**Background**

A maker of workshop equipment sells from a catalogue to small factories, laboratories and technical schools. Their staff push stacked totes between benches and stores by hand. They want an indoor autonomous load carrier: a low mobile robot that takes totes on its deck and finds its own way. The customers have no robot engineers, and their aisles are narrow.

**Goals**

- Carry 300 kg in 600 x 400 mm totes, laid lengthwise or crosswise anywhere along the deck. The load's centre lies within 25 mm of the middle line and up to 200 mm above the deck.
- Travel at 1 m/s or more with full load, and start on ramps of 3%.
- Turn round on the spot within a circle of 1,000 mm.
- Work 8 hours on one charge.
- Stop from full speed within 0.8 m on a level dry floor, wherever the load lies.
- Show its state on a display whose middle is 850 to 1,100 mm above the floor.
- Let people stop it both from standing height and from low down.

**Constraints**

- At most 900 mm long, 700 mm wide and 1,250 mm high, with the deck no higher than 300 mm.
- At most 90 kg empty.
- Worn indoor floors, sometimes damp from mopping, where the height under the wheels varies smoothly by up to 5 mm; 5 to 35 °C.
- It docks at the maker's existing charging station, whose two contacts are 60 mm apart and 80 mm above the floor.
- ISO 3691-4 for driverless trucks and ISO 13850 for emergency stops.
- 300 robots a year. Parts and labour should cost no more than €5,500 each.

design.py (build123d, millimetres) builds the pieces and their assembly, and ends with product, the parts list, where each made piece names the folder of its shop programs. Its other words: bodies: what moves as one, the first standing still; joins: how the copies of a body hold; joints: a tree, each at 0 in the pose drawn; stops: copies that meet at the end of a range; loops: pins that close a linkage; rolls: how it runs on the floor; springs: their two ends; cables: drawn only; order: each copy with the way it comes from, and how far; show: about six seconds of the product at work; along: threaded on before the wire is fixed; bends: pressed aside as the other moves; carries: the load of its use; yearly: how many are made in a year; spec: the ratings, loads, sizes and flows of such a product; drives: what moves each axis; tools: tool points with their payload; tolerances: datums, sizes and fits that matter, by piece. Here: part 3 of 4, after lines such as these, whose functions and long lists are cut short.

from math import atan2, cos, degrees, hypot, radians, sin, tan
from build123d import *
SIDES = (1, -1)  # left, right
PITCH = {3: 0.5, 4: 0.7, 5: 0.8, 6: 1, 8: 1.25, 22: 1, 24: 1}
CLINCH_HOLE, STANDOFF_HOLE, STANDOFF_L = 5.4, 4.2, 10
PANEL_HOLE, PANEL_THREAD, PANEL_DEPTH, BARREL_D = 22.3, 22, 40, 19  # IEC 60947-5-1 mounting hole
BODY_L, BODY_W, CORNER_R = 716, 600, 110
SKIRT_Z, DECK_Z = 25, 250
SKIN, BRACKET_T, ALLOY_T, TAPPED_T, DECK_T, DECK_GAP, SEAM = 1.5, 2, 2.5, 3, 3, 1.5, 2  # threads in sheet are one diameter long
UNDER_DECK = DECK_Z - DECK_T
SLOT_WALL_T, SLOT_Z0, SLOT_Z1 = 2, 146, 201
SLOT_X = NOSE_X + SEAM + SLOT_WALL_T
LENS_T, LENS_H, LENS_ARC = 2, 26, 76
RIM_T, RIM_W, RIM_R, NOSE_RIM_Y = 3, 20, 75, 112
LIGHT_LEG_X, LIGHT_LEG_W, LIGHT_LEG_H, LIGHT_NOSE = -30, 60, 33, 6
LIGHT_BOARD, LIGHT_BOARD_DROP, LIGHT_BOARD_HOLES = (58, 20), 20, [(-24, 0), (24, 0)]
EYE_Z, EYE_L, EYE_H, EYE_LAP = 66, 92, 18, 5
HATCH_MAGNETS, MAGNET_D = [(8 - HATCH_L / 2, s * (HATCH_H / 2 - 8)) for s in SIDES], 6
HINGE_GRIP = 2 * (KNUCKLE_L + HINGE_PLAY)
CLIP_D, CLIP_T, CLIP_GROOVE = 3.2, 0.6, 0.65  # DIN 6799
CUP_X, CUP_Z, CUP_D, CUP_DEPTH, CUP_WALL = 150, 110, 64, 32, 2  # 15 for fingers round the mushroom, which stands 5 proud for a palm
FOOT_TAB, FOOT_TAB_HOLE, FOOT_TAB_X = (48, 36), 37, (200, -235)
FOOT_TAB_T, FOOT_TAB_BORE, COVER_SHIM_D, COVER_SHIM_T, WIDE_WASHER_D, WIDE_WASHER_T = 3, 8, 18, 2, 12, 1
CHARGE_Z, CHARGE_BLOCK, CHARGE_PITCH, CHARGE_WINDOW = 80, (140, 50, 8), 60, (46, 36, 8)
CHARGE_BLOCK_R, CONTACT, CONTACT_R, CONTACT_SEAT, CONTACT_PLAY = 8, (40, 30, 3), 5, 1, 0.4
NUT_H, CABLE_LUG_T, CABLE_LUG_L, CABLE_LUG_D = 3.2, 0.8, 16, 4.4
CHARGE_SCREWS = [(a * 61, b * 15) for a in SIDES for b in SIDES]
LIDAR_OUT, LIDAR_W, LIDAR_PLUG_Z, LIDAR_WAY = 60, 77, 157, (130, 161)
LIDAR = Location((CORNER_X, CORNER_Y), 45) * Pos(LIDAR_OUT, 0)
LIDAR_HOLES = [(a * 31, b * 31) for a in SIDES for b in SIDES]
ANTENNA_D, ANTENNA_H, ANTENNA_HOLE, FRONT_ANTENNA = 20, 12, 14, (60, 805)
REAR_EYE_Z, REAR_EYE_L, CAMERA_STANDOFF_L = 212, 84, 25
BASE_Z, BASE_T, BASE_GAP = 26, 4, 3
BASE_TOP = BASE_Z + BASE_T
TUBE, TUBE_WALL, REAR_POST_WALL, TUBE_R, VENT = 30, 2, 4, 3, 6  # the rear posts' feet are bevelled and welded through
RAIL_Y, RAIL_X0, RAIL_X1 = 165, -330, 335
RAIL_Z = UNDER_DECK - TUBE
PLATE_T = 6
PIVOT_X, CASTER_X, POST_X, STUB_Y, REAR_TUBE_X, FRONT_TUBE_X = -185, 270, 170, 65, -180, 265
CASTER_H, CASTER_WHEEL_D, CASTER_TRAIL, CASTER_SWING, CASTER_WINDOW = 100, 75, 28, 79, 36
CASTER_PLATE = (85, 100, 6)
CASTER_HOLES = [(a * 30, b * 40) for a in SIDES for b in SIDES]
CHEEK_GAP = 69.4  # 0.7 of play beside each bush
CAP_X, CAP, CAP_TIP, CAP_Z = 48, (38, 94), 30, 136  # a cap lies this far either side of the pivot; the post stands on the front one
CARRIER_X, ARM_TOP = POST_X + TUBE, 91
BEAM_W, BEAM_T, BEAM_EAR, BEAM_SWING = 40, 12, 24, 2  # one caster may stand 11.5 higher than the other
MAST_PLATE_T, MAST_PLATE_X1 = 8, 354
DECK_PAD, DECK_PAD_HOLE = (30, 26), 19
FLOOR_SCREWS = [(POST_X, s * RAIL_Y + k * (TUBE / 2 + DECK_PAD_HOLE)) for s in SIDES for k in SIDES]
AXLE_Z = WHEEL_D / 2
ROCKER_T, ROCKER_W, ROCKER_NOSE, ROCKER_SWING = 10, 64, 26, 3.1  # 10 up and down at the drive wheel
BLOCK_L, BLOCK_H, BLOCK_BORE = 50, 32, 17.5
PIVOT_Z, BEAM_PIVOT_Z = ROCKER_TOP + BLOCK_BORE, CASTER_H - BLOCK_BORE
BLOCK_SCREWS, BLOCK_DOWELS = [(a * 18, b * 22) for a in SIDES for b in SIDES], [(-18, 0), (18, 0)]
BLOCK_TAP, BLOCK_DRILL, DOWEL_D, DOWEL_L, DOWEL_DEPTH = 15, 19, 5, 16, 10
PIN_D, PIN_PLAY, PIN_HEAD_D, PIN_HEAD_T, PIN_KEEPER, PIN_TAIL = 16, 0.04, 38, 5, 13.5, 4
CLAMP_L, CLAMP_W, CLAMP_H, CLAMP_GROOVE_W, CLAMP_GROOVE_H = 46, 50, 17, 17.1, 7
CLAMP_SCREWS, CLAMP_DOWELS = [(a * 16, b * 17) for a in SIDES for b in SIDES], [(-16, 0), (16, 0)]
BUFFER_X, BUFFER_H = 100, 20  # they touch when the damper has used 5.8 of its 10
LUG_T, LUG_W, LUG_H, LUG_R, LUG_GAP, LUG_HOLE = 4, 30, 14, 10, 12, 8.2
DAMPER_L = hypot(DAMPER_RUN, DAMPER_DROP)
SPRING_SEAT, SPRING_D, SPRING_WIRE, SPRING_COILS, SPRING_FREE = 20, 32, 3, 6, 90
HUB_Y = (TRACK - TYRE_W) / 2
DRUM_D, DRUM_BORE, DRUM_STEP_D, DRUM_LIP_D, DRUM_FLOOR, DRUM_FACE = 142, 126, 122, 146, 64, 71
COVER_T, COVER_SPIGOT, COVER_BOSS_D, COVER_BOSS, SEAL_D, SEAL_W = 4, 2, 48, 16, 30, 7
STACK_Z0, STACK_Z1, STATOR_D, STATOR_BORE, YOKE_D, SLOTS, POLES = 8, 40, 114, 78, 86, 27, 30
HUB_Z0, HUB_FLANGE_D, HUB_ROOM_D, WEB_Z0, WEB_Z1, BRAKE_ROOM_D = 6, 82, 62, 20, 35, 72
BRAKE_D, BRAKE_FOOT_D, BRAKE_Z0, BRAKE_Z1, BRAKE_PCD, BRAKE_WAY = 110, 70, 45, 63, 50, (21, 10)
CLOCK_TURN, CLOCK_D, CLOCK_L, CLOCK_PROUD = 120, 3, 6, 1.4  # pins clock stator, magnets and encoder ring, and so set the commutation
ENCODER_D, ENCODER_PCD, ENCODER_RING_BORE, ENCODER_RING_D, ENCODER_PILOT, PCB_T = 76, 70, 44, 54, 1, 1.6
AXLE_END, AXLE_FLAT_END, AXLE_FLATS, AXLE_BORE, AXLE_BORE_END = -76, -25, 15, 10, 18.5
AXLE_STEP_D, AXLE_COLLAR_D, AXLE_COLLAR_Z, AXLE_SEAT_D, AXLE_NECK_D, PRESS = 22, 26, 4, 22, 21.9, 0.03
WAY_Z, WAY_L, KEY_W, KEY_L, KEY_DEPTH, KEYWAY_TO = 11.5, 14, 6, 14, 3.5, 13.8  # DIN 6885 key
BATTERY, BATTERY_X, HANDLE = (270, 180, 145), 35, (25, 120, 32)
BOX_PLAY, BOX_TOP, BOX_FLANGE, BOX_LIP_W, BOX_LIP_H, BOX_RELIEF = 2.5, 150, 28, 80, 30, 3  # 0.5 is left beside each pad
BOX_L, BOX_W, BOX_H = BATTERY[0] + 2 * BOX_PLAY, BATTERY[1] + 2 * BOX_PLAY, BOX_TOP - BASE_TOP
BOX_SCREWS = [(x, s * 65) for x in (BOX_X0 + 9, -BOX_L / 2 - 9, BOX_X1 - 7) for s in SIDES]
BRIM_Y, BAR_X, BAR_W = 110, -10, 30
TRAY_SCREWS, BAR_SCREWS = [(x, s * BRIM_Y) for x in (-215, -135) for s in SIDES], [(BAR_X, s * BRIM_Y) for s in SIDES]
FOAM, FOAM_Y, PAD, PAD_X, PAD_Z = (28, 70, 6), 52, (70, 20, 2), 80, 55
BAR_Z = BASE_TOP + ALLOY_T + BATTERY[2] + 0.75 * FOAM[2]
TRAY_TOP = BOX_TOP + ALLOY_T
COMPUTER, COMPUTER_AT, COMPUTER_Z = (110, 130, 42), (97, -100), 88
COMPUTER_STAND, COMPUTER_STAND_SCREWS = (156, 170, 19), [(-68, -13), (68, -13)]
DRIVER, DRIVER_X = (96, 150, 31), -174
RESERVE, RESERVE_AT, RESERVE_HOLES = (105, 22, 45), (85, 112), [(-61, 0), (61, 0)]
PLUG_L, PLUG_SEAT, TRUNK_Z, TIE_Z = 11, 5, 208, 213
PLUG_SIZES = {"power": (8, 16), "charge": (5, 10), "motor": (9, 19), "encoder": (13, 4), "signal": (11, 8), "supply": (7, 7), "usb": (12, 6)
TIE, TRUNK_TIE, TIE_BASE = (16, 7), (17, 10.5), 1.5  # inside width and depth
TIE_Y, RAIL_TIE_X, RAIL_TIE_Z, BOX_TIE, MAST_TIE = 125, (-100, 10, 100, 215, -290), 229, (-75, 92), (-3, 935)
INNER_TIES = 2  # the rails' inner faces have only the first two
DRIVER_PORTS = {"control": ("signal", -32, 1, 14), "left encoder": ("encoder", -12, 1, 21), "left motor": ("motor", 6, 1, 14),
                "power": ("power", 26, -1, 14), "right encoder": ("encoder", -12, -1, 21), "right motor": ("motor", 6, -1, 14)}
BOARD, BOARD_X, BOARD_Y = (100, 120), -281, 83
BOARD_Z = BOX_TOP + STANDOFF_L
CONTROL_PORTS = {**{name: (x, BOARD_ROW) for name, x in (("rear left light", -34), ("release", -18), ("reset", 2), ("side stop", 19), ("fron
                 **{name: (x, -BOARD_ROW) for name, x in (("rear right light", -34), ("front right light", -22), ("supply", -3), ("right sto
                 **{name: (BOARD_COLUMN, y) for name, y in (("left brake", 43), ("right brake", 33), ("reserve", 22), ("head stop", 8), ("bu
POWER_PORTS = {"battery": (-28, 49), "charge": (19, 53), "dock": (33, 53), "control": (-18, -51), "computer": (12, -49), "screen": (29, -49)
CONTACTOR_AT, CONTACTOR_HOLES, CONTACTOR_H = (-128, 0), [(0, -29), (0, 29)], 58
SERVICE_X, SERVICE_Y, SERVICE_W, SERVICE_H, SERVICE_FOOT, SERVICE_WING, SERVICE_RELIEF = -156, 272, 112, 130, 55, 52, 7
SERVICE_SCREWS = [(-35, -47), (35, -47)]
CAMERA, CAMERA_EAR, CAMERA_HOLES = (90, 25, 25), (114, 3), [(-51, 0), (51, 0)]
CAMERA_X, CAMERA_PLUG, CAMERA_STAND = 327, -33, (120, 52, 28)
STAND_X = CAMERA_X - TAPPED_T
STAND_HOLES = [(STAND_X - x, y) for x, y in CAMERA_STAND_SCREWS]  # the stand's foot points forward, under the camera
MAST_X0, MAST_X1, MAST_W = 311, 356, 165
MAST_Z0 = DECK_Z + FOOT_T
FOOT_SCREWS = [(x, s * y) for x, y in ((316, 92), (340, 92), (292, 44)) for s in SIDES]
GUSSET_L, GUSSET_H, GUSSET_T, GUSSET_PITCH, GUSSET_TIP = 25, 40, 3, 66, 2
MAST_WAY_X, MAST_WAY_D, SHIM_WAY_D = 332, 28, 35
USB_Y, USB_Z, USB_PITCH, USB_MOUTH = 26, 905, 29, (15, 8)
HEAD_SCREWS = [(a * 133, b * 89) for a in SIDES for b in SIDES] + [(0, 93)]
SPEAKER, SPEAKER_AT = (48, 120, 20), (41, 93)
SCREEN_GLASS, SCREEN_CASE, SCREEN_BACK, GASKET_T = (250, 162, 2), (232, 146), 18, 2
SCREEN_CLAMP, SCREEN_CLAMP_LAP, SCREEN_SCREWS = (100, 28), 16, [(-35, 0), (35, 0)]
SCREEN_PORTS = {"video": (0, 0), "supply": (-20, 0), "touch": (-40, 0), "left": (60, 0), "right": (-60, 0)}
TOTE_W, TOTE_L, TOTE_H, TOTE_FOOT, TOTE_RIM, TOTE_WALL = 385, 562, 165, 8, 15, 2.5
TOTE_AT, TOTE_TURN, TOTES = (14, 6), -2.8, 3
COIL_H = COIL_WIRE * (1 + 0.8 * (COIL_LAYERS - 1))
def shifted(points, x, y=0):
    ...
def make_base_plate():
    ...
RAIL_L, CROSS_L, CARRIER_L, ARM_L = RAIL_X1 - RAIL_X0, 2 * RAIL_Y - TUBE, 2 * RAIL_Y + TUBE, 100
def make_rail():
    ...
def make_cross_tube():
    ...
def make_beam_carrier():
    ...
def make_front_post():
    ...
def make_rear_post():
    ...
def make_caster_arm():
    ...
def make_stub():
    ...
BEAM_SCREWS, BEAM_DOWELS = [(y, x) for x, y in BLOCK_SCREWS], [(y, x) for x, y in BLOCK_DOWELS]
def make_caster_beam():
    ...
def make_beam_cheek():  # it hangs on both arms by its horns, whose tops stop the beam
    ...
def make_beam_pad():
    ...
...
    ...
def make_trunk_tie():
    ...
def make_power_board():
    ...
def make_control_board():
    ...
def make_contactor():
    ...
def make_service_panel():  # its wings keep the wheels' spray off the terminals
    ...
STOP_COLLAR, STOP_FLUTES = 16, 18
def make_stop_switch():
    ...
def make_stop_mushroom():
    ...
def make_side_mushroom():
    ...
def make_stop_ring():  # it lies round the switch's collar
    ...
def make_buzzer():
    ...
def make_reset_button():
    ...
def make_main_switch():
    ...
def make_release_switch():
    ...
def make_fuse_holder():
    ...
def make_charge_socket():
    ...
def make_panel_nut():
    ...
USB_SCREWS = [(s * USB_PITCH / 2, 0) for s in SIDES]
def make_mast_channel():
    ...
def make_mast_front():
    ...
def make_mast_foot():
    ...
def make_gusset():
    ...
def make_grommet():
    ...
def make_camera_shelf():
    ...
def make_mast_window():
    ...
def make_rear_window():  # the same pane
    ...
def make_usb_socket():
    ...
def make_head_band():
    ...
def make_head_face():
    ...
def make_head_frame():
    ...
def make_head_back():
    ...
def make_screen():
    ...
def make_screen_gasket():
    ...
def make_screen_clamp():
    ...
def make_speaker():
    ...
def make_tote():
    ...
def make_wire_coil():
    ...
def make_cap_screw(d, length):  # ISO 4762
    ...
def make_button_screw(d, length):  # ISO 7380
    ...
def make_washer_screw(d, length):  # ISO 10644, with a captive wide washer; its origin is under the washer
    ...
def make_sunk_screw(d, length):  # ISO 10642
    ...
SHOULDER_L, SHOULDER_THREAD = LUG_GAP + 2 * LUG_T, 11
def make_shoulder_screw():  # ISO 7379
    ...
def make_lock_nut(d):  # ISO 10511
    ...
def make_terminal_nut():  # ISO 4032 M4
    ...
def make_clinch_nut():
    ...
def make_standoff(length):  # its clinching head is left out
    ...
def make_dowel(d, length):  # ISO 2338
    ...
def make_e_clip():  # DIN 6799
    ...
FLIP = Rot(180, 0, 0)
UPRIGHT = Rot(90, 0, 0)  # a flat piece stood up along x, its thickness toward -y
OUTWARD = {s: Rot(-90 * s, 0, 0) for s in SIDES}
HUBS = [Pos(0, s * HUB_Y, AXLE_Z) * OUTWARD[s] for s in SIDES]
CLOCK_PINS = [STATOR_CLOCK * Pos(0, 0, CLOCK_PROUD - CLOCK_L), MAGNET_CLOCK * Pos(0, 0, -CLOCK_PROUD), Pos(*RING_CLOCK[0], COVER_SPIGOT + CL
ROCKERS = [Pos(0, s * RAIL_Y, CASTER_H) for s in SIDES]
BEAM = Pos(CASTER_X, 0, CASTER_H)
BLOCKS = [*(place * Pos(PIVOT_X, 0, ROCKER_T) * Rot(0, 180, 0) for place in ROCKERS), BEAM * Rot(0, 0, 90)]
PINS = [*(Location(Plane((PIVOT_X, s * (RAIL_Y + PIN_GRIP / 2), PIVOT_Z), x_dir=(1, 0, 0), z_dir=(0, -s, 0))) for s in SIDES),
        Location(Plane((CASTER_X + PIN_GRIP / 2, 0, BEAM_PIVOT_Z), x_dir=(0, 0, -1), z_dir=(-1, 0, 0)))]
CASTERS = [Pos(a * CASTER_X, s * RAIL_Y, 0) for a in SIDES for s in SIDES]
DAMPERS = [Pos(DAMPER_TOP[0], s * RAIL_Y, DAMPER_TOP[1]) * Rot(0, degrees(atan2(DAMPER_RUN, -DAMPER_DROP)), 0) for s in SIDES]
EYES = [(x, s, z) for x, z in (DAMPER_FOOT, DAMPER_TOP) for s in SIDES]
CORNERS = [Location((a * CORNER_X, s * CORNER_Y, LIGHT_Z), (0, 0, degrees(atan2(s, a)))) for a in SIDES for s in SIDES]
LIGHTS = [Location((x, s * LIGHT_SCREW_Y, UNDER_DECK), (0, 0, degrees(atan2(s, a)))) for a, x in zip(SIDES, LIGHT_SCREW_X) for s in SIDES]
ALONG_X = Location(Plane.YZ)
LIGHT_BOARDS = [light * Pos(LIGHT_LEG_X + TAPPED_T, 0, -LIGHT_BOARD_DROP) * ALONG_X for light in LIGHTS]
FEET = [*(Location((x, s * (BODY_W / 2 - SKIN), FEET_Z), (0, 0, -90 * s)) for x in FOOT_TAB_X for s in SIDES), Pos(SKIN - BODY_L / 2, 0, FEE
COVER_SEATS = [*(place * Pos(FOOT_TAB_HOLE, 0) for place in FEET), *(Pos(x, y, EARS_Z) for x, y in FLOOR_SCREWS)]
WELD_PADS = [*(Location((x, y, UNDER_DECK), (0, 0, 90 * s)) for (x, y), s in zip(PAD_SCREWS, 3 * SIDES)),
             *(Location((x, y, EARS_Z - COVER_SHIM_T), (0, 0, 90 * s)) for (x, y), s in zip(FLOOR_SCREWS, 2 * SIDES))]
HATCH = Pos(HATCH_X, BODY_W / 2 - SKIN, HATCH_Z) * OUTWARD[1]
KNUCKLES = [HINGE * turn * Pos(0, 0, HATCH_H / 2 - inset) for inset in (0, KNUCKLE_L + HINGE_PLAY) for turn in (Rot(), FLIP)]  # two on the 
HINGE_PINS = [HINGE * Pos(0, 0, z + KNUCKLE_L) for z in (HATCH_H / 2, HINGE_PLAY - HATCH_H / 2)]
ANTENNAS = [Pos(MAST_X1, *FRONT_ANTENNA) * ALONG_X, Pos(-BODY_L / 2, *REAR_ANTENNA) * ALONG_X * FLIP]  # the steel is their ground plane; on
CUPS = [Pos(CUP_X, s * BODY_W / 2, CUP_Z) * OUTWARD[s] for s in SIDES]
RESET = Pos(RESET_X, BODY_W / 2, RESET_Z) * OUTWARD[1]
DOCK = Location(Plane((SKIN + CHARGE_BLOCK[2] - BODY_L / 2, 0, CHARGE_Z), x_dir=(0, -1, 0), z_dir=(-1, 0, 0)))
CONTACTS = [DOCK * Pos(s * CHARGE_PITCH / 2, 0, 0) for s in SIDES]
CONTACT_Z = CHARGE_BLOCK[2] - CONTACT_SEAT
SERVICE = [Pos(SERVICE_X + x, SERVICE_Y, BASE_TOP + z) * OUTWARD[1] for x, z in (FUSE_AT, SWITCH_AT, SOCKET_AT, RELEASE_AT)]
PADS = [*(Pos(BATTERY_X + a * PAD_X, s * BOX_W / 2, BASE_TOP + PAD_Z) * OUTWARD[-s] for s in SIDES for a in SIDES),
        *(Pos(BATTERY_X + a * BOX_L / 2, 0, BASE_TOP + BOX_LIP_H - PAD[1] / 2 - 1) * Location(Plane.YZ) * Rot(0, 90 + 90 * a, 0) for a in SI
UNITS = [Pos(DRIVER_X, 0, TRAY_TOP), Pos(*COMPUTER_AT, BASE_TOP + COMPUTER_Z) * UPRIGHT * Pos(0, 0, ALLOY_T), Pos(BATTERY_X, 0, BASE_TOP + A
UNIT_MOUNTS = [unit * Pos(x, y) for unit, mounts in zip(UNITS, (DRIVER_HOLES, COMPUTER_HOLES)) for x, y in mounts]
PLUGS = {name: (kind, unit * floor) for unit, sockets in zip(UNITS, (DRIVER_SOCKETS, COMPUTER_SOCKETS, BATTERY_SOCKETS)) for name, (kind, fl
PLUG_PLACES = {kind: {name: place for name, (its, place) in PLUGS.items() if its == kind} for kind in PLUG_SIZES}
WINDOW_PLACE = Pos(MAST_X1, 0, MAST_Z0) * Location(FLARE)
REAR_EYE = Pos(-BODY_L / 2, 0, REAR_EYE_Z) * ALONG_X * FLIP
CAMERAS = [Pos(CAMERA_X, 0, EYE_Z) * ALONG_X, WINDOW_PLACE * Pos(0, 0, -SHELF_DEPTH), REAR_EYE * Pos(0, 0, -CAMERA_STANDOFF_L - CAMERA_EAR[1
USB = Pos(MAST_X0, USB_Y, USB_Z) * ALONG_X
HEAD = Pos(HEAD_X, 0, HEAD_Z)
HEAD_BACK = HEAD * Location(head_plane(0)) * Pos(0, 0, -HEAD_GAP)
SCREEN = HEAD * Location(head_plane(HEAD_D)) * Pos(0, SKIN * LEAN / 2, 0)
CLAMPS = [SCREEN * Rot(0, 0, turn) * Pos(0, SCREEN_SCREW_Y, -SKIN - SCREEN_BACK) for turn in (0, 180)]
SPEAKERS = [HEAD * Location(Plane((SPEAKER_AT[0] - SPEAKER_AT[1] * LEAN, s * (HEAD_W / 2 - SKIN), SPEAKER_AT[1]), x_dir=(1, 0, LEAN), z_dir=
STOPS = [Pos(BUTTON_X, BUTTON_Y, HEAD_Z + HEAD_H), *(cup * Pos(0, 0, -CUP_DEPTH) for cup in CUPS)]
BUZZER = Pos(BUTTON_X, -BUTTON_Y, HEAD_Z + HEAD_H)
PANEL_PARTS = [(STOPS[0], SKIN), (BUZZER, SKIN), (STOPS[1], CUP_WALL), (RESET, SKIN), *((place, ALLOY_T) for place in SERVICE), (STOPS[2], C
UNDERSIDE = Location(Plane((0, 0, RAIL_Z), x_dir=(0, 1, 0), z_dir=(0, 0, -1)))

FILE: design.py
TIES = [*((Pos(REAR_TUBE_X, s * TIE_Y) * UNDERSIDE, "Cross tube-1") for s in SIDES),  # each with what it is stuck on
        *((Pos(x, s * RAIL_Y + k * TUBE / 2, RAIL_TIE_Z) * OUTWARD[k] * Rot(0, 0, 90), f"Rail-{n}") for n, s in enumerate(SIDES, 1) for k in SIDES
          for x in (RAIL_TIE_X if k == s else RAIL_TIE_X[:INNER_TIES])),
        (Pos(CARRIER_X - TUBE / 2, CAMERA_PLUG, CASTER_H + TUBE / 2) * ALONG_X * FLIP, "Beam carrier-1"),
        *((Pos(BOX_TIE[0], s * (BOX_W / 2 + ALLOY_T), BOX_TIE[1]) * OUTWARD[s], "Battery box-1") for s in SIDES), (Pos(MAST_X0 + SKIN, *MAST_TIE) * ALONG_X, "Mast channel-1")]
STACK = Location((*TOTE_AT, DECK_Z), (0, 0, TOTE_TURN))
CARGO = STACK * Pos(0, 0, (TOTES - 1) * (TOTE_H - TOTE_FOOT) + TOTE_FOOT + TOTE_WALL)

if __name__ == "__main__":
    rail, cross_tube, front_post, rear_post, stub = make_rail(), make_cross_tube(), make_front_post(), make_rear_post(), make_stub()
    cheek, cap, lug, rocker, block = make_pivot_cheek(), make_pivot_cap(), make_damper_lug(), make_rocker(), make_pivot_block()
    pin, clamp, bush, buffer, dowel, clip = make_pivot_pin(), make_axle_clamp(), make_pivot_bush(), make_buffer(), make_dowel(DOWEL_D, DOWEL_L), make_e_clip()
    damper_body, damper_rod, spring, shoulder_screw, lock_nut = make_damper_body(), make_damper_rod(), make_damper_spring(), make_shoulder_screw(), make_lock_nut(6)
    caster_plate, caster_fork, caster_wheels = make_caster_plate(), make_caster_fork(), make_caster_wheels()
    axle, key, stator_hub, drum, cover, tyre = make_axle(), make_key(), make_stator_hub(), make_drum(), make_hub_cover(), make_tyre()
    stator, winding, magnets, brake, rotor = make_stator(), make_winding(), make_magnet_ring(), make_brake(), make_brake_rotor()
    encoder, encoder_ring, inner_ring, outer_ring, seal = make_encoder_board(), make_encoder_ring(), make_inner_ring(), make_outer_ring(), make_shaft_seal()
    foot, lens, contact, nose_rim, antenna, camera = make_shell_foot(), make_light_lens(), make_charge_contact(), make_nose_rim(), make_antenna(), make_camera()
    light_bracket, light_board, foam, standoff, clinch_nut = make_light_bracket(), make_light_board(), make_battery_foam(), make_standoff(STANDOFF_L), make_clinch_nut()
    stop_switch, panel_nut, terminal_nut, pad = make_stop_switch(), make_panel_nut(), make_terminal_nut(), make_battery_pad()
    stop_cup, side_mushroom = make_stop_cup(), make_side_mushroom()
    arm, deck_pad, axle_grommet, slot_grommet = make_caster_arm(), make_deck_pad(), make_axle_grommet(), make_slot_grommet()
    clock_pin, knuckle, hinge_pin, hatch_magnet, rim_nut = make_dowel(CLOCK_D, CLOCK_L), make_hinge_knuckle(), make_hinge_pin(), make_hatch_magnet(), make_rim_nut()
    plug = {kind: make_plug(kind) for kind in PLUG_SIZES}
    circlip, shim, cable_lug, tie, dock_nut = make_circlip(), make_bearing_shim(), make_cable_lug(), make_cable_tie(), make_lock_nut(4)
    gusset, screen_clamp, speaker, tote, coil = make_gusset(), make_screen_clamp(), make_speaker(), make_tote(), make_wire_coil()
    damper_seat, beam_cheek, beam_pad, cover_shim = make_damper_seat(), make_beam_cheek(), make_beam_pad(), make_cover_shim()
    washer_screw, camera_standoff = make_washer_screw(4, 12), make_standoff(CAMERA_STANDOFF_L)
    cap_4x12, cap_4x20, cap_5x10, cap_6x20, cap_6x25, cap_6x45, cap_8x16 = (make_cap_screw(*size) for size in ((4, 12), (4, 20), (5, 10), (6, 20), (6, 25), (6, 45), (8, 16)))
    button_3x6, button_3x8, button_4x6, button_4x8, button_4x16, button_5x16 = (
        make_button_screw(*size) for size in ((3, 6), (3, 8), (4, 6), (4, 8), (4, 16), (5, 16)))
    sunk_3x6, sunk_4x12, sunk_4x20 = (make_sunk_screw(*size) for size in ((3, 6), (4, 12), (4, 20)))
    assembly = Compound(children=[
        Pos(0, 0, BASE_Z) * make_base_plate(),  # Base plate-1
        *[Pos(PIVOT_X, s * RAIL_Y + k * (CHEEK_GAP + PLATE_T) / 2 + PLATE_T / 2, PIVOT_Z) * UPRIGHT * cheek for s in SIDES for k in (s, -s)],  # Pivot cheek
        *[Pos(PIVOT_X, s * RAIL_Y, CAP_Z) * Rot(0, 0, turn) * cap for s in SIDES for turn in (0, 180)],  # Pivot cap
        *[Pos(CARRIER_X, s * STUB_Y, BASE_TOP) * stub for s in SIDES],  # Stub
        Pos(CARRIER_X, CARRIER_L / 2, CASTER_H + TUBE / 2) * UPRIGHT * make_beam_carrier(),  # Beam carrier-1
        *[Pos(CARRIER_X + TUBE / 2, s * STUB_Y, ARM_TOP - TUBE / 2) * ALONG_X * arm for s in SIDES],  # Caster arm
        *[Pos(CASTER_X + k * (CHEEK_GAP + PLATE_T) / 2 - PLATE_T / 2, 0, BEAM_PIVOT_Z) * ALONG_X * beam_cheek for k in SIDES],  # Beam cheek
        *[Pos(CASTER_X, s * STUB_Y, ARM_TOP) * beam_pad for s in SIDES],  # Beam pad
        *[Pos(POST_X, s * RAIL_Y, BASE_TOP) * front_post for s in SIDES],  # Front post
        *[Pos(PIVOT_X + CAP_X, s * RAIL_Y, CAP_Z + PLATE_T) * rear_post for s in SIDES],  # Rear post
        *[Pos(RAIL_X0, s * RAIL_Y, RAIL_Z + TUBE / 2) * ALONG_X * rail for s in SIDES],  # Rail
        *[Pos(x, CROSS_L / 2, RAIL_Z + TUBE / 2) * UPRIGHT * Rot(0, 0, -90) * cross_tube for x in (REAR_TUBE_X, FRONT_TUBE_X)],  # Cross tube
        Pos(MAST_WAY_X, 0, UNDER_DECK - MAST_PLATE_T) * make_mast_plate(),  # Mast plate-1
        *[Pos(x, s * RAIL_Y + k * (LUG_GAP + LUG_T) / 2 + LUG_T / 2, z) * UPRIGHT * Rot(0, 0, 180 * (z > CAP_Z)) * lug for x, s, z in EYES for k in SIDES],  # Damper lug
        *[place * Pos(-DECK_PAD_HOLE, 0, -PLATE_T) * deck_pad for place in WELD_PADS],  # Deck pad
        *[Pos(PIVOT_X + k * BUFFER_X, s * RAIL_Y, CAP_Z) * buffer for s in SIDES for k in SIDES],  # Buffer
        *[place * pin for place in PINS],  # Pivot pin
        *[place * Pos(PIN_KEEPER, 0, -PIN_HEAD_T) * FLIP * cap_5x10 for place in PINS],  # Pin screw

        *[place * rocker for place in ROCKERS],  # Rocker
        BEAM * make_caster_beam(),  # Caster beam-1
        *[place * block for place in BLOCKS],  # Pivot block
        *[place * Pos(0, k * ROCKER_W / 2, -BLOCK_BORE) * OUTWARD[k] * bush for place in BLOCKS for k in SIDES],  # Pivot bush
        *[place * Pos(x, y, ROCKER_T) * cap_6x20 for place in BLOCKS[:2] for x, y in BLOCK_SCREWS],  # Block screw
        *[BEAM * Pos(x, y, BEAM_T) * cap_6x25 for x, y in BEAM_SCREWS],  # Beam screw
        *[place * Pos(x, y, -DOWEL_L / 2) * dowel for places, points in ((ROCKERS, CLAMP_DOWELS), (BLOCKS, BLOCK_DOWELS)) for place in places for x, y in points],  # Dowel
        *[Pos(0, s * RAIL_Y, AXLE_Z) * turn * Pos(0, 0, CLAMP_GROOVE_H - AXLE_FLATS / 2) * clamp for s in SIDES for turn in (FLIP, Rot())],  # Axle clamp
        *[place * Pos(x, y, 2 * (AXLE_Z - CASTER_H)) * FLIP * cap_6x45 for place in ROCKERS for x, y in CLAMP_SCREWS],  # Clamp screw
        *[place * damper_body for place in DAMPERS],  # Damper body
        *[place * Pos(0, 0, DAMPER_L) * FLIP * damper_rod for place in DAMPERS],  # Damper rod
        *[place * Pos(0, 0, SPRING_SEAT) * spring for place in DAMPERS],  # Damper spring
        *[place * Pos(0, 0, SPRING_SEAT) * damper_seat for place in DAMPERS],  # Damper seat
        *[Pos(x, s * (RAIL_Y + SHOULDER_L / 2), z) * OUTWARD[s] * shoulder_screw for x, s, z in EYES],  # Shoulder screw
        *[Pos(x, s * (RAIL_Y - SHOULDER_L / 2), z) * OUTWARD[-s] * lock_nut for x, s, z in EYES],  # Lock nut
        *[place * caster_plate for place in CASTERS],  # Caster plate
        *[place * caster_fork for place in CASTERS],  # Caster fork
        *[place * Pos(-CASTER_TRAIL, 0, CASTER_WHEEL_D / 2) * UPRIGHT * caster_wheels for place in CASTERS],  # Caster wheels
        *[place * Pos(x, y, CASTER_H - CASTER_PLATE[2]) * FLIP * cap_8x16 for place in CASTERS for x, y in CASTER_HOLES],  # Caster screw

        *[hub * axle for hub in HUBS],  # Axle
        *[hub * Pos(AXLE_SEAT_D / 2 - KEY_DEPTH, 0, KEY_Z) * key for hub in HUBS],  # Key
        *[hub * Pos(0, 0, AXLE_END) * axle_grommet for hub in HUBS],  # Axle grommet
        *[hub * Pos(0, 0, WAY_Z) * slot_grommet for hub in HUBS],  # Slot grommet
        *[hub * stator_hub for hub in HUBS],  # Stator hub
        *[hub * Pos(0, 0, WEB_Z1) * circlip for hub in HUBS],  # Circlip
        *[hub * Pos(0, 0, z) * shim for hub in HUBS for z in (COVER_SPIGOT, OUTBOARD_STOP)],  # Bearing shim
        *[hub * stator for hub in HUBS],  # Stator
        *[hub * winding for hub in HUBS],  # Winding
        *[hub * brake for hub in HUBS],  # Brake
        *[hub * Pos(x, y, WEB_Z0) * FLIP * cap_4x20 for hub in HUBS for x, y in BRAKE_SCREWS],  # Brake screw
        *[hub * Pos(0, 0, HUB_Z0 - PCB_T) * encoder for hub in HUBS],  # Encoder board
        *[hub * Pos(x, y, HUB_Z0 - PCB_T) * FLIP * button_3x6 for hub in HUBS for x, y in ENCODER_SCREWS],  # Encoder screw
        *[hub * Pos(0, 0, z) * inner_ring for hub in HUBS for z in (COVER_SEAT, DRUM_FLOOR)],  # Inner ring
        *[hub * Pos(0, 0, z) * outer_ring for hub in HUBS for z in (COVER_SEAT, DRUM_FLOOR)],  # Outer ring
        *[hub * drum for hub in HUBS],  # Drum
        *[hub * tyre for hub in HUBS],  # Tyre
        *[hub * magnets for hub in HUBS],  # Magnet ring
        *[hub * rotor for hub in HUBS],  # Brake rotor
        *[hub * Pos(x, y, DRUM_FACE) * sunk_4x12 for hub in HUBS for x, y in ROTOR_SCREWS],  # Rotor screw
        *[hub * place * clock_pin for hub in HUBS for place in CLOCK_PINS],  # Clock pin
        *[hub * cover for hub in HUBS],  # Hub cover
        *[hub * Pos(0, 0, COVER_SPIGOT) * encoder_ring for hub in HUBS],  # Encoder ring
        *[hub * Pos(0, 0, -COVER_BOSS) * seal for hub in HUBS],  # Shaft seal
        *[hub * Pos(x, y, -COVER_T) * FLIP * cap_4x12 for hub in HUBS for x, y in COVER_HOLES],  # Cover screw

        Pos(BATTERY_X, 0, BASE_TOP) * make_battery_box(),  # Battery box-1
        *[Pos(BATTERY_X + x, y, BASE_TOP + ALLOY_T) * button_4x8 for x, y in BOX_SCREWS],  # Box screw
        *[Pos(x, y, BOX_TOP - ALLOY_T) * FLIP * clinch_nut for x, y in TRAY_SCREWS + BAR_SCREWS],  # Box nut
        *[place * pad for place in PADS],  # Battery pad
        UNITS[2] * make_battery(),  # Battery-1
        *[Pos(BAR_X, s * FOAM_Y, BAR_Z) * foam for s in SIDES],  # Battery foam
        Pos(BAR_X, 0, BAR_Z) * make_battery_clamp(),  # Battery clamp-1
        Pos(0, 0, BOX_TOP) * make_tray(),  # Tray-1
        *[Pos(x, y, TRAY_TOP) * button_4x8 for x, y in TRAY_SCREWS + BAR_SCREWS],  # Tray screw
        Pos(*COMPUTER_AT, BASE_TOP) * make_computer_stand(),  # Computer stand-1
        *[place * Pos(0, 0, -ALLOY_T) * FLIP * clinch_nut for place in UNIT_MOUNTS],  # Tray nut
        *[place * Pos(0, 0, BRACKET_T) * button_4x8 for place in UNIT_MOUNTS],  # Unit screw
        UNITS[0] * make_servo_driver(),  # Servo driver-1
        UNITS[1] * make_computer(),  # Computer-1
        *[place * plug["power"] for place in PLUG_PLACES["power"].values()],  # Power plug
        *[place * plug["charge"] for place in PLUG_PLACES["charge"].values()],  # Charge plug
        *[place * plug["motor"] for place in PLUG_PLACES["motor"].values()],  # Motor plug
        *[place * plug["encoder"] for place in PLUG_PLACES["encoder"].values()],  # Encoder plug
        *[place * plug["signal"] for place in PLUG_PLACES["signal"].values()],  # Signal plug
        *[place * plug["supply"] for place in PLUG_PLACES["supply"].values()],  # Supply plug
        *[place * plug["usb"] for place in PLUG_PLACES["usb"].values()],  # Usb plug
        *[place * plug["video"] for place in PLUG_PLACES["video"].values()],  # Video plug
        *[place * plug["antenna"] for place in PLUG_PLACES["antenna"].values()],  # Antenna plug
        *[Pos(x, y, BOX_TOP) * standoff for x, y in STANDOFFS],  # Standoff
        Pos(BOARD_X, -BOARD_Y, BOARD_Z) * make_power_board(),  # Power board-1
        Pos(BOARD_X, BOARD_Y, BOARD_Z) * make_control_board(),  # Control board-1
        *[Pos(x, y, BOARD_Z + PCB_T) * button_3x6 for x, y in STANDOFFS],  # Board screw
        Pos(*CONTACTOR_AT, BASE_TOP) * make_contactor(),  # Contactor-1
        Pos(SERVICE_X, SERVICE_Y, BASE_TOP) * make_service_panel(),  # Service panel-1
        SERVICE[0] * make_fuse_holder(),  # Main fuse-1
        SERVICE[1] * make_main_switch(),  # Main switch-1
        SERVICE[2] * make_charge_socket(),  # Charge socket-1
        SERVICE[3] * make_release_switch(),  # Release switch-1
        Pos(*RESERVE_AT, BASE_TOP) * make_reserve_pack(),  # Reserve pack-1
        *[Pos(x, y, BASE_TOP + BRACKET_T) * button_4x6 for x, y in shifted(RESERVE_HOLES, *RESERVE_AT)],  # Reserve screw
        Pos(STAND_X, 0, BASE_TOP) * Rot(0, 0, 180) * make_camera_stand(),  # Camera stand-1
        *[Pos(x, y, BASE_TOP + ALLOY_T) * button_4x8 for x, y in shifted(SERVICE_SCREWS, SERVICE_X, SERVICE_Y) + shifted(COMPUTER_STAND_SCREWS, *COMPUTER_AT)],  # Panel screw
        *[Pos(x, y, BASE_TOP + BRACKET_T) * button_4x6 for x, y in shifted(CONTACTOR_HOLES, *CONTACTOR_AT)],  # Contactor screw
        *[Pos(x, y, BASE_Z) * FLIP * button_3x8 for x, y in STAND_HOLES],  # Stand screw
        *[place * tie for place, _ in TIES],  # Cable tie
        Pos(FRONT_TUBE_X, 0) * UNDERSIDE * make_trunk_tie(),  # Trunk tie-1
        *[place * camera for place in CAMERAS],  # Depth camera
        *[place * Pos(x, y) * seat * button_3x6 for place, seat in zip(CAMERAS, (*2 * [Pos(0, 0, CAMERA_EAR[1])], FLIP)) for x, y in CAMERA_HOLES],  # Camera screw

        Pos() * make_shell(),  # Shell-1
        Pos(0, 0, UNDER_DECK - RIM_T) * make_shell_rim(),  # Shell rim-1
        *[place * foot for place in FEET],  # Shell foot
        *[place * Pos(FOOT_TAB_HOLE, 0, FOOT_TAB_T) * washer_screw for place in FEET],  # Shell screw
        *[place * Pos(0, 0, -COVER_SHIM_T) * cover_shim for place in COVER_SEATS],  # Cover shim
        HATCH * Pos(0, 0, -TAPPED_T) * make_hatch_frame(),  # Hatch frame-1
        HATCH * make_hatch(),  # Hatch-1
        *[place * knuckle for place in KNUCKLES],  # Hinge knuckle
        *[place * hinge_pin for place in HINGE_PINS],  # Hinge pin
        *[place * Pos(0, 0, -HINGE_GRIP - CLIP_T) * Rot(0, 0, 90) * clip for place in HINGE_PINS],  # Pin clip
        *[HATCH * Pos(x, y, -TAPPED_T) * hatch_magnet for x, y in HATCH_MAGNETS],  # Hatch magnet
        *[Pos(x, y, UNDER_DECK - RIM_T) * rim_nut for x, y in RIM_SCREWS],  # Rim nut
        *[place * stop_cup for place in CUPS],  # Stop cup
        RESET * make_reset_button(),  # Reset button-1
        Pos(BODY_L / 2 - SKIN - LENS_T, 0, EYE_Z) * ALONG_X * make_front_window(),  # Front window-1
        REAR_EYE * make_rear_window(),  # Rear window-1
        *[REAR_EYE * Pos(x, y) * FLIP * camera_standoff for x, y in CAMERA_HOLES],  # Camera standoff
        *[place * lens for place in CORNERS],  # Light lens
        DOCK * make_charge_block(),  # Charge block-1
        *[DOCK * Pos(x, y, CHARGE_BLOCK[2] + SKIN) * button_4x16 for x, y in CHARGE_SCREWS],  # Dock screw
        *[DOCK * Pos(x, y) * FLIP * dock_nut for x, y in CHARGE_SCREWS],  # Dock nut
        *[place * Pos(0, 0, CONTACT_Z) * contact for place in CONTACTS],  # Charge contact
        *[place * Pos(0, 0, CONTACT_Z + CONTACT[2]) * sunk_4x20 for place in CONTACTS],  # Terminal screw
        *[place * Pos(0, 0, z) * FLIP * terminal_nut for z in (0, -NUT_H - CABLE_LUG_T) for place in CONTACTS],  # Terminal nut
        *[place * Pos(0, 0, -NUT_H) * cable_lug for place in CONTACTS],  # Cable lug

        Pos() * make_lower_nose_band(),  # Lower nose band-1
        Pos() * make_upper_nose_band(),  # Upper nose band-1
        *[Pos(0, 0, UNDER_DECK - RIM_T / 2) * turn * Pos(0, 0, -RIM_T / 2) * nose_rim for turn in (Rot(), FLIP)],  # Nose rim
        Pos(0, 0, SLOT_Z0 - SKIN) * make_slot_floor(),  # Slot floor-1
        Pos(SLOT_X - SLOT_WALL_T, 0, SLOT_Z0) * ALONG_X * make_slot_wall(),  # Slot wall-1
        Pos(0, 0, SLOT_Z1) * make_slot_roof(),  # Slot roof-1
        *[Pos(x, y, SLOT_Z0) * washer_screw for x, y in FLOOR_SCREWS],  # Nose screw
        LIDAR * Pos(0, 0, SLOT_Z0) * make_lidar(),  # Lidar-1
        *[LIDAR * Pos(x, y, SLOT_Z0 - SKIN) * FLIP * button_3x6 for x, y in LIDAR_HOLES],  # Lidar screw
        Pos(SLOT_X, *LIDAR_WAY) * ALONG_X * make_lidar_grommet(),  # Lidar grommet-1
        *[place * antenna for place in ANTENNAS],  # Antenna

        Pos(0, 0, UNDER_DECK) * make_deck(),  # Deck-1
        *[Pos(x, y, DECK_Z) * sunk_4x12 for x, y in DECK_SCREWS],  # Deck screw
        *[place * light_bracket for place in LIGHTS],  # Light bracket
        *[Pos(x, y, DECK_Z) * sunk_3x6 for x, y in LIGHT_SCREWS],  # Light screw
        *[place * light_board for place in LIGHT_BOARDS],  # Light board
        *[place * Pos(x, y, PCB_T) * button_3x6 for place in LIGHT_BOARDS for x, y in LIGHT_BOARD_HOLES],  # Light board screw

        Pos(MAST_WAY_X, 0, UNDER_DECK) * make_mast_shim(),  # Mast shim-1
        Pos(MAST_WAY_X, 0, DECK_Z) * make_mast_foot(),  # Mast foot-1
        Pos(MAST_X0, 0, MAST_Z0) * make_mast_channel(),  # Mast channel-1
        Pos(MAST_X1, 0, MAST_Z0) * make_mast_front(),  # Mast front-1

        *[Pos(MAST_X0, k * GUSSET_PITCH + GUSSET_T / 2, MAST_Z0) * UPRIGHT * gusset for k in (-1, 0, 1)],  # Gusset
        *[Pos(x, y, MAST_Z0) * button_5x16 for x, y in FOOT_SCREWS],  # Mast screw
        Pos(MAST_WAY_X, 0, DECK_Z) * FLIP * make_grommet(),  # Grommet-1
        CAMERAS[1] * Pos(0, 0, -TAPPED_T) * make_camera_shelf(),  # Camera shelf-1
        WINDOW_PLACE * make_mast_window(),  # Mast window-1
        USB * Pos(0, 0, SKIN) * make_usb_socket(),  # USB socket-1
        *[USB * Pos(x, y) * FLIP * button_3x6 for x, y in USB_SCREWS],  # USB screw
        HEAD_BACK * Pos(0, 0, -BRACKET_T) * make_head_back(),  # Head back-1
        HEAD * make_head_band(),  # Head band-1
        HEAD_BACK * make_head_frame(),  # Head frame-1
        SCREEN * Pos(0, 0, -SKIN) * make_head_face(),  # Head face-1
        *[HEAD_BACK * Pos(x, y, -BRACKET_T) * FLIP * button_3x6 for x, y in HEAD_SCREWS],  # Head screw
        SCREEN * make_screen_gasket(),  # Screen gasket-1
        SCREEN * make_screen(),  # Screen-1
        *[place * screen_clamp for place in CLAMPS],  # Screen clamp
        *[place * Pos(x, y, -SKIN) * FLIP * button_3x6 for place in CLAMPS for x, y in SCREEN_SCREWS],  # Screen screw
        *[place * speaker for place in SPEAKERS],  # Speaker
        *[place * stop_switch for place in STOPS],  # Stop switch
        STOPS[0] * Pos(0, 0, STOP_COLLAR) * make_stop_mushroom(),  # Stop mushroom-1
        *[place * Pos(0, 0, STOP_COLLAR) * side_mushroom for place in STOPS[1:]],  # Side mushroom
        STOPS[0] * make_stop_ring(),  # Stop ring-1
        BUZZER * make_buzzer(),  # Buzzer-1
        *[place * Pos(0, 0, -t) * FLIP * panel_nut for place, t in PANEL_PARTS],  # Panel nut

        *[STACK * Pos(0, 0, k * (TOTE_H - TOTE_FOOT)) * tote for k in range(TOTES)],  # Tote
        *[CARGO * Pos(x, y, 0) * coil for x, y in ((68, -30), (-68, 140))],  # Green wire coil
        *[CARGO * Pos(x, y, k * COIL_H) * coil for x, y, k in ((5, 80, 1), (-22, 12, 2))],  # Red wire coil
    ])


# ---------------------------------------------------------------- harness

HANDS = ("left", "right")
CABLE_BEND = 3.5  # bend radius, in diameters
PLUG_TOP = BOARD_Z + PCB_T + 10
IN_TIE = TIE_BASE + TIE[1] / 2
DROP_X, DROP_Y, ARCH_Z = -111, 125, 185  # ways down ahead of the tray, beside the box's brim, and into the tray's slot
BEHIND_POST = PIVOT_X + CAP_X - TUBE / 2 - 7  # the battery's lead passes under the rail here
PHASES, POLE = (-2.5, 0, 2.5), 3.6
HEAD_LOOP_Z = 855  # the head's service loops hang down to here, and let it come 200 off its place
LIGHT_LOOPS = ((262, 240, 235), (-262, -250, 225))  # front and rear: the x where a light's lead leaves the rail, and the far corner of its loop


def spot(place, x=0, y=0, z=0):
    return tuple((place * Pos(x, y, z)).position)


def lead(d, colour, corners, beyond=(), body="frame"):
    """A cable that runs straight from corner to corner and bends round each; the corners beyond lie on another body."""
    path = [("frame", Vector(p)) for p in corners] + [(body, Vector(p)) for p in beyond]
    ways = [(b - a).normalized() for (_, a), (_, b) in zip(path, path[1:])]
    through = [(*path[0], ways[0])]
    for (on, corner), before, after in zip(path[1:], ways, ways[1:]):
        reach = CABLE_BEND * d * tan(radians(before.get_angle(after)) / 2)
        through += [(on, corner - before * reach, before), (on, corner + after * reach, after)] if reach > 0.2 else [(on, corner, after)]
    through.append((*path[-1], ways[-1]))
    return {"d": d, "finish": f"{colour} rubber", "through": [[on, [round(v, 2) for v in p], [round(v, 3) for v in way]] for on, p, way in through]}


def from_board(ports, side, name, z, pin):
    """Up out of a board's plug, or of one pin beside its middle, to the height z."""
    x, y = BOARD_X + ports[name][0] + pin[0], side * BOARD_Y + ports[name][1] + pin[1]
    return [(x, y, PLUG_TOP), (x, y, z)]


def control(name, z, pin=(0, 0)):
    return from_board(CONTROL_PORTS, 1, name, z, pin)


def power(name, z, pin=(0, 0)):
    return from_board(POWER_PORTS, -1, name, z, pin)


def down_slot(start, y, z):
    """From a board's plug, down through the tray's slot to the height z."""
    return [*start, (start[-1][0], y, ARCH_Z), (start[-1][0], y, z)]


def from_plug(name, reach, x=0, y=0):
    return [spot(PLUGS[name][1], x, y, PLUG_L + k * reach) for k in (0, 1)]


def up_from(name, z, x=0, y=0):
    """Out of an upright plug, to the height z."""
    start = from_plug(name, 0, x, y)[0]
    return [start, (*start[:2], z)]


def from_panel(place, reach):
    return [spot(place, z=-PANEL_DEPTH - k * reach) for k in (0, 1)]


def from_barrel(place, depth, z, x=None):
    """Out of a terminal in the side of a service part, at that depth behind the panel, to a corner above or beside it."""
    centre = Vector(spot(place, z=-depth))
    corner = Vector(x or centre.X, centre.Y, z)
    return [centre + (corner - centre).normalized() * BARREL_D / 2, corner]


def from_contactor(x, y, z):
    return [(CONTACTOR_AT[0] + x, CONTACTOR_AT[1] + y, top) for top in (BASE_TOP + CONTACTOR_H, z)]


def under_tube(s, across, out=0):
    """Forward through a tie under the rear cross tube; across and out are from the tie's middle."""
    return [(REAR_TUBE_X + x, s * (TIE_Y + across), RAIL_Z - IN_TIE - out) for x in (-20, 18)]


def along_rail(s, face, z, ties, out=0):
    """Forward through so many ties on a rail's inner (-1) or outer (1) face."""
    return [(x, s * (RAIL_Y + face * (TUBE / 2 + IN_TIE + out)), z) for x in (RAIL_TIE_X[0] - 12, RAIL_TIE_X[ties - 1] + 18)]


def inside_rail(s, across, z, out=0):
    tie = under_tube(s, across, out)
    return [*tie, (REAR_TUBE_X + 42, tie[1][1], z), *along_rail(s, -1, z, INNER_TIES, out)]


def outside_rail(s, x, z, ties):
    """Out under a rail at x, and forward along its outer face."""
    way = along_rail(s, 1, z, ties)
    return [(x, way[0][1], TRUNK_Z), (x + 35, way[0][1], z), *way]


def up_mast(start, lane, y, level, z):
    """Round the battery's front at x = lane, through the trunk's tie in its lower or upper layer, and up the mast to the height z."""
    x, (_, side, height) = MAST_WAY_X + (3 if level == TRUNK_Z else -4), start[-1]
    return [*start, (lane, side, height), (lane, y, height), (FRONT_TUBE_X - 20, y, level), (x, y, level), (x, y, z)]


def into_head(across, top, x, down, up, out=0):
    """Along the mast's back through its tie, over at the height top, and round a hanging loop from y = down to y = up."""
    tie = (MAST_X0 + SKIN + IN_TIE + out, MAST_TIE[0] + across)
    return [(*tie, MAST_TIE[1] - 55), (*tie, top), (x, down, top), (x, down, HEAD_LOOP_Z), (x, up, HEAD_LOOP_Z), (x, up, top + 20)]


def into_screen(name, reach):
    return [spot(SCREEN, *SCREEN_PORTS[name], -SKIN - SCREEN_BACK - 3 - k * reach) for k in (1, 0)]


def into_light(k, z):
    """From the rail's last tie at the height z, round a short flat loop, and under a light's bracket into its plug. The loops let the deck come up 100,
    where the plugs stand clear of the shell, and are too short to reach a wheel; the front ones lie on the slot's roof."""
    s, (leave, x, y), face = SIDES[k % 2], LIGHT_LOOPS[k // 2], LIGHT_LEG_X + TAPPED_T + PCB_T + 8
    return [(leave, s * (RAIL_Y + TUBE / 2 + IN_TIE), z), (x, s * y, TRUNK_Z),
            *(spot(LIGHTS[k], ahead, 0, level) for ahead, level in ((face + 10, TRUNK_Z - UNDER_DECK), (face + 10, -LIGHT_BOARD_DROP), (face, -LIGHT_BOARD_DROP)))]


def wheel_leads(k):
    """Phases, encoder and brake of one hub drive: down through a tie on the battery box, round a slack loop, and in through the axle.
    They are their parts' own leads: the ends are threaded out through the axle before the hub is shut, and get their plugs afterwards."""
    hand, s, hub = HANDS[k], SIDES[k], HUBS[k]

    def wire(d, colour, start, across, layer, exit_z, end):
        """across: its place in the tie, forward of the middle; layer: 0 on the wall and high in the axle, or 1."""
        x, y, low = BOX_TIE[0] + across, s * (BOX_W / 2 + ALLOY_T + TIE_BASE + 1.6 + 3.5 * layer), 50 + across
        lane, bore_y, (x0, _, z0) = s * (DROP_Y + 4 * layer), s * (3.2 * layer - 1.6), start[-1]
        frame = [*start[:-1], (x0, lane, z0), (x, lane, z0), (x, lane, 140 - 2 * layer), (x, y, 113 - 2 * layer), (x, y, low)]
        mouth = spot(hub, -across, bore_y, abs(y) - HUB_Y)
        inside = [(-across, bore_y, exit_z), (AXLE_COLLAR_D / 2 + 1.5 - across / 2, bore_y, exit_z), *end]
        return lead(d, colour, frame, [(*mouth[:2], low), mouth, *(spot(hub, *p) for p in inside)], f"{hand} rocker")

    brake_way = [*control("left brake", 212), *under_tube(s, 5.5)] if s > 0 else [*control("right brake", 205), (-226, 104, 205), (-226, -100, 205), *under_tube(s, -6.8)]
    return [*(wire(2.4, "orange", from_plug(f"{hand} motor", 20, y=1.6 * across), across, k, 12.9 + across, [(22, 1.4 * across, 12 + across), (34, 1.4 * across, 6), (YOKE_D / 2 + 0.5, across, 6)])
              for across in PHASES),
            wire(2.5, "grey", from_plug(f"{hand} encoder", 20), -1.4, 1 - k, 9.6, [(BRAKE_WAY[0] - 1.9, BRAKE_WAY[1] - 2.3, 9)]),
            wire(2, "black", [*brake_way, (-135, 0, 181)], 1.4, 1 - k, 12.6, [(*BRAKE_WAY, 12.6), (*BRAKE_WAY, WEB_Z1)])]


# Rails: battery 38.4 V, 11 A at rated torque and 36 A for seconds, through the 30 A main fuse and the main switch to the contactor and the power board.
#   Power board, behind its 5 A fuse: 24 V 2.1 A (control board, brakes, contactor coil, lights, buzzer), 12 V 2.4 A (computer), 12 V 1 A (screen).
#   The control board makes 3.3 V, and 12 V for its gates. The green button starts the converters; the controller holds them on, and lets go on a long press or a low battery.
#   No mains comes aboard.
# Charging, 5 A: dock and socket both feed the charge port of the battery's own protection; the dock through the power board's ideal diode and a 7 A fuse,
#   so its contacts are dead off the dock. The control board reads the dock's voltage, and charge, current and temperature from the battery by CAN.
# Motors: dual servo driver, 8 A rated and 23 A peak each, by three orange phase wires of 1.5 mm2 in PTFE; encoders and Hall sensors by the grey leads;
#   CAN and both safe-torque-off inputs from the control board.
# Brakes: 24 V 0.83 A each to lift and half the voltage to hold, from the control board, by the black leads. Without power they give 582 N, or what
#   the tyres pass (see the rockers' sizes). The release switch lifts them from the reserve pack, for 25 minutes, and opens the stop loop meanwhile.
# Stops: each button's two contacts lie in the coils of two force-guided relays, whose contacts in series feed contactor, safe torque off and brakes.
#   The relays hold themselves; only the green button picks them up, and only while the contactor's mirror contact shows it open.
#   The contactor closes once 22 ohms on the power board have charged the driver's capacitors.
# Lidar, three cameras, the screen's touch lead and the USB socket: the computer's six USB ports, which feed all but the screen. Speakers: the screen's amplifier. No fans.
# Reversing, at 0.3 m/s at most: the rear camera watches the way and finds the dock's marker. It sees the body's whole width from 0.36 m on; over this
#   last stretch to the dock the robot creeps at 0.05 m/s, with the drives held to 130 N.
# Battery, reserve, contactor, dock and phase wires are single cores; every other lead holds all cores of its circuit.
# Only the plugs of battery, driver and computer are drawn, and the ties stand open round their leads
harness = [
    lead(5, "red", [*up_from("battery", 207, y=POLE), (BEHIND_POST, 30, 207), (BEHIND_POST, 195, 194), *from_barrel(SERVICE[0], 34, 194)[::-1]]),
    lead(5, "red", [*from_barrel(SERVICE[0], 22, 100, -119), from_barrel(SERVICE[1], 22, 100, -119)[0]]),
    lead(5, "red", [*from_barrel(SERVICE[1], 34, 200), (DROP_X, 195, 200), (DROP_X, 12, 200), (DROP_X, 12, 130), *from_contactor(0, 12, 105)[::-1]]),
    lead(5, "red", [*from_contactor(0, -12, 105), (DROP_X, -75, 128), *(spot(PLUGS["power"][1], 37, -POLE, z) for z in (5, 42)), *from_plug("power", 31, y=-POLE)[::-1]]),
    lead(5, "black", [*up_from("battery", 207, y=-POLE), *(spot(PLUGS["power"][1], 0, 40.5, z) for z in (-40, 30)), *from_plug("power", 19, y=POLE)[::-1]]),
    *(lead(3, "red", [*down_slot(power("battery", ARCH_Z, (2.1 * s, 2.7)), -8, z), *from_contactor(-2.8, 14.8 * s, z)[::-1]]) for s, z in zip(SIDES, (108, 102))),  # supply, and precharge
    lead(3, "black", [*up_from("battery", 195, -2.8, -POLE - 2.8), (-240, -POLE - 2.8, 195), *power("battery", 195, (0, -2.7))[::-1]]),
    *(lead(3, colour, [*down_slot(power("dock", ARCH_Z, (pin, 0)), -5, z), *(spot(place, y=y, z=-NUT_H - CABLE_LUG_D / 2) for y in (z - CHARGE_Z, CABLE_LUG_L))])
      for place, colour, pin, z in zip(CONTACTS, ("black", "red"), (-2, 2), (132, 126))),
    lead(4, "red", [*power("charge", 200), (-230, -62.5, 200), *up_from("charge", 200, y=-2.5)[::-1]]),
    lead(4, "black", [*from_barrel(SERVICE[2], 22, 200), (-203, 190, 200), (-203, -57.5, 200), *up_from("charge", 200, y=2.5)[::-1]]),
    lead(3, "grey", [*up_from("battery data", 212), (-120, -30, 212), *control("battery", 212)[::-1]]),
    *wheel_leads(0), *wheel_leads(1),
    lead(5, "grey", [*power("control", 203), *control("supply", 203)[::-1]]),
    lead(3, "grey", [*control("driver", 190), (DRIVER_X + DRIVER_PORTS["control"][1], 100, 190), *from_plug("control", 19)[::-1]]),
    lead(3, "black", [*down_slot(control("contactor", ARCH_Z), 8, 116), *from_contactor(-14, 0, 116)[::-1]]),
    lead(3.5, "red", [*power("computer", 226), *inside_rail(-1, 2.5, 223.5), *up_from("supply", 223.5)[::-1]]),
    lead(3, "grey", [*control("serial", 212), (-240, -110, 212), *inside_rail(-1, -4.2, 227.5), *up_from("serial", 227.5)[::-1]]),
    lead(2, "black", [*(spot(ANTENNAS[1], z=z) for z in (-ANTENNA_H / 2, -20)), (-320, -120, 212), (-232, -123, 225), *under_tube(-1, -0.4, -2.2), (-150, -129, 239),
                      (-130, -147, 239), *along_rail(-1, -1, 231, INNER_TIES, -2.2), *up_from("rear antenna", 231)[::-1]]),
    lead(4, "blue", [*(spot(CAMERAS[2], CAMERA_PLUG, z=z) for z in (0, -25)), (-262, -100, 219), (-232, -123, 219), *inside_rail(-1, -1, 231, 1.4), *up_from("rear camera", 231)[::-1]]),
    *(lead(1.8, colour, [*control("reserve", 212, (0, 1.25 * s)), *inside_rail(1, 1.8 + s, 224 - s), *((RESERVE_AT[0] - 3 * s, RESERVE_AT[1], z) for z in (224 - s, BASE_TOP + RESERVE[2]))])
      for s, colour in zip(SIDES, ("red", "black"))),
    lead(4, "black", [*control("release", 192), (-270, 205, 192), *from_barrel(SERVICE[3], 34, 192)[::-1]]),
    lead(3, "yellow", [*control("side stop", TRUNK_Z), *outside_rail(1, -262, 233, 3), (CUP_X, 212, 233), *from_panel(STOPS[1], 16)[::-1]]),
    lead(3, "yellow", [*control("right stop", TRUNK_Z), *outside_rail(-1, -255, 223, 3), (CUP_X, -212, 223), *from_panel(STOPS[2], 16)[::-1]]),
    lead(3, "green", [*control("reset", TRUNK_Z), (-279, 196, TRUNK_Z), *from_panel(RESET, 25)[::-1]]),
    lead(2.5, "white", [*control("front left light", TRUNK_Z), *outside_rail(1, -247, 227, 4), *into_light(0, 227)]),
    lead(2.5, "white", [*control("front right light", TRUNK_Z), *outside_rail(-1, -280, 227, 4), *into_light(1, 227)]),
    *(lead(2.5, "white", [*control(f"{hand} light", 200), *((-315, s * (RAIL_Y + TUBE / 2 + IN_TIE), z) for z in (200, RAIL_TIE_Z)), *into_light(k, RAIL_TIE_Z)])
      for k, hand, s in zip((2, 3), ("rear left", "rear right"), SIDES)),
    lead(4, "black", [*up_from("lidar", 204), (178, -LIDAR_WAY[0], 204), (178, -LIDAR_WAY[0], LIDAR_WAY[1]), (178, *LIDAR_WAY), (212, *LIDAR_WAY),
                      *(spot(LIDAR, x, z=LIDAR_PLUG_Z) for x in (-LIDAR_W, -LIDAR_W / 2 - 8))]),
    lead(4, "blue", [*up_from("front camera", 204), (184, -108, 204), *((x, CAMERA_PLUG, z) for x, z in ((184, 204), (184, 156), (180, 136), (180, 62), (CAMERA_X, 62)))]),
    lead(4, "blue", [*up_mast(up_from("head camera", 209), 184, -5.5, TRUNK_Z, 927), *(spot(CAMERAS[1], CAMERA_PLUG, z=z) for z in (-36, 0))]),
    lead(5, "black", [*up_mast(up_from("screen", 215), 184, 0, TRUNK_Z, 790), *into_head(1.5, 966, 332, 40, 76), *into_screen("video", 35)]),
    lead(4, "grey", [*up_mast(up_from("usb", 221), 184, 5.5, TRUNK_Z, 780), (346, USB_Y, 850), spot(USB, z=42), spot(USB, z=SKIN + 22)]),
    lead(2, "black", [*up_mast(up_from("front antenna", 226), 200, 6.4, TIE_Z, 650), (MAST_WAY_X - 4, FRONT_ANTENNA[0], 780), *(spot(ANTENNAS[0], z=z) for z in (-28, -ANTENNA_H / 2))]),
    lead(3, "grey", [*up_mast(up_from("touch", 231), 205, 0, TIE_Z, 740), *into_head(-3, 964, 331, -35, -60, 1.7), *into_screen("touch", 35)]),
    lead(3, "red", [*up_mast([*power("screen", 212), *inside_rail(-1, 6, 234.5)], 210, -3.4, TIE_Z, 700), *into_head(-3, 958, 324, -35, -60, -1.7), *into_screen("supply", 50)]),
    lead(3, "yellow", [*up_mast([*control("head stop", 212), *inside_rail(1, -2, 229)], 210, 3.4, TIE_Z, 700), *into_head(6, 952, 317, 50, 72), *from_panel(STOPS[0], 16)[::-1]]),
    lead(2.5, "red", [*up_mast([*control("buzzer", 212), *inside_rail(1, -5.5, 234)], 220, -6.6, TIE_Z, 700), *into_head(-6.3, 952, 317, -35, -60), *from_panel(BUZZER, 16)[::-1]]),
    *(lead(2, "black", [*into_screen(hand, 12)[::-1], spot(place, z=SPEAKER[2] + 15), spot(place, z=SPEAKER[2])]) for hand, place in zip(HANDS, SPEAKERS)),
]

# ---------------------------------------------------------------- product

ABOVE, BELOW, AHEAD, BEHIND, LEFT, RIGHT = (0, 0, 1), (0, 0, -1), (1, 0, 0), (-1, 0, 0), (0, 1, 0), (0, -1, 0)
WHITE, YELLOW, BLACK, BARE = "#eef0ee paint", "#f2c200 paint", "#1b1c1e paint", "aluminium"
STEEL, STRONG, SHEET, SHAFT, TOUGH = "mild steel S235", "structural steel S355", "steel DC01", "steel C45", "alloy steel 42CrMo4"
ALLOY, SHEET_ALLOY = "aluminium 6061-T6", "aluminium 5052-H32"


def nth(name, *numbers):
    return [f"{name}-{n}" for n in numbers]


def run(name, count, k=0):
    """The k-th run of count copies."""
    return nth(name, *range(k * count + 1, (k + 1) * count + 1))


def each(k, *names):
    return [f"{name}-{k + 1}" for name in names]


def joined(how, firsts, seconds):
    return [[a, b, how] for a in firsts for b in seconds]


def put(copies, way=None, travel=30):
    return {"put": copies, "from": list(way), "travel": travel} if way else {"put": copies}


def group(name, steps, way=None, travel=30):
    return [{"group": name, "steps": steps}, put([f"@{name}"], way, travel)]


def axis(place, sign=1):
    return tuple(round(sign * v, 4) for v in place.z_axis.direction)


def made(name, material, finish, **more):
    return {name: {"folder": name.lower().replace(" ", "_"), "material": material, "finish": finish, **more}}


def bought(name, what, finish, grams, material="steel", **more):
    return {name: {"bought": what, "finish": finish, "material": material, "grams": grams, **more}}


def tapped(d, points, z0, z1, male=False):
    return [{"male": male, "d": d, "pitch": PITCH[d], "from": [x, y, z0], "to": [x, y, z1]} for x, y in points]


def plugs_of(sockets):
    """The copy and the place of each plug in a unit's sockets."""
    return {f"{kind.capitalize()} plug-{list(PLUG_PLACES[kind]).index(name) + 1}": PLUG_PLACES[kind][name] for name, (kind, _) in sockets.items()}


def plug_in(sockets):
    return [put([copy], axis(place), 12) for copy, place in plugs_of(sockets).items()]
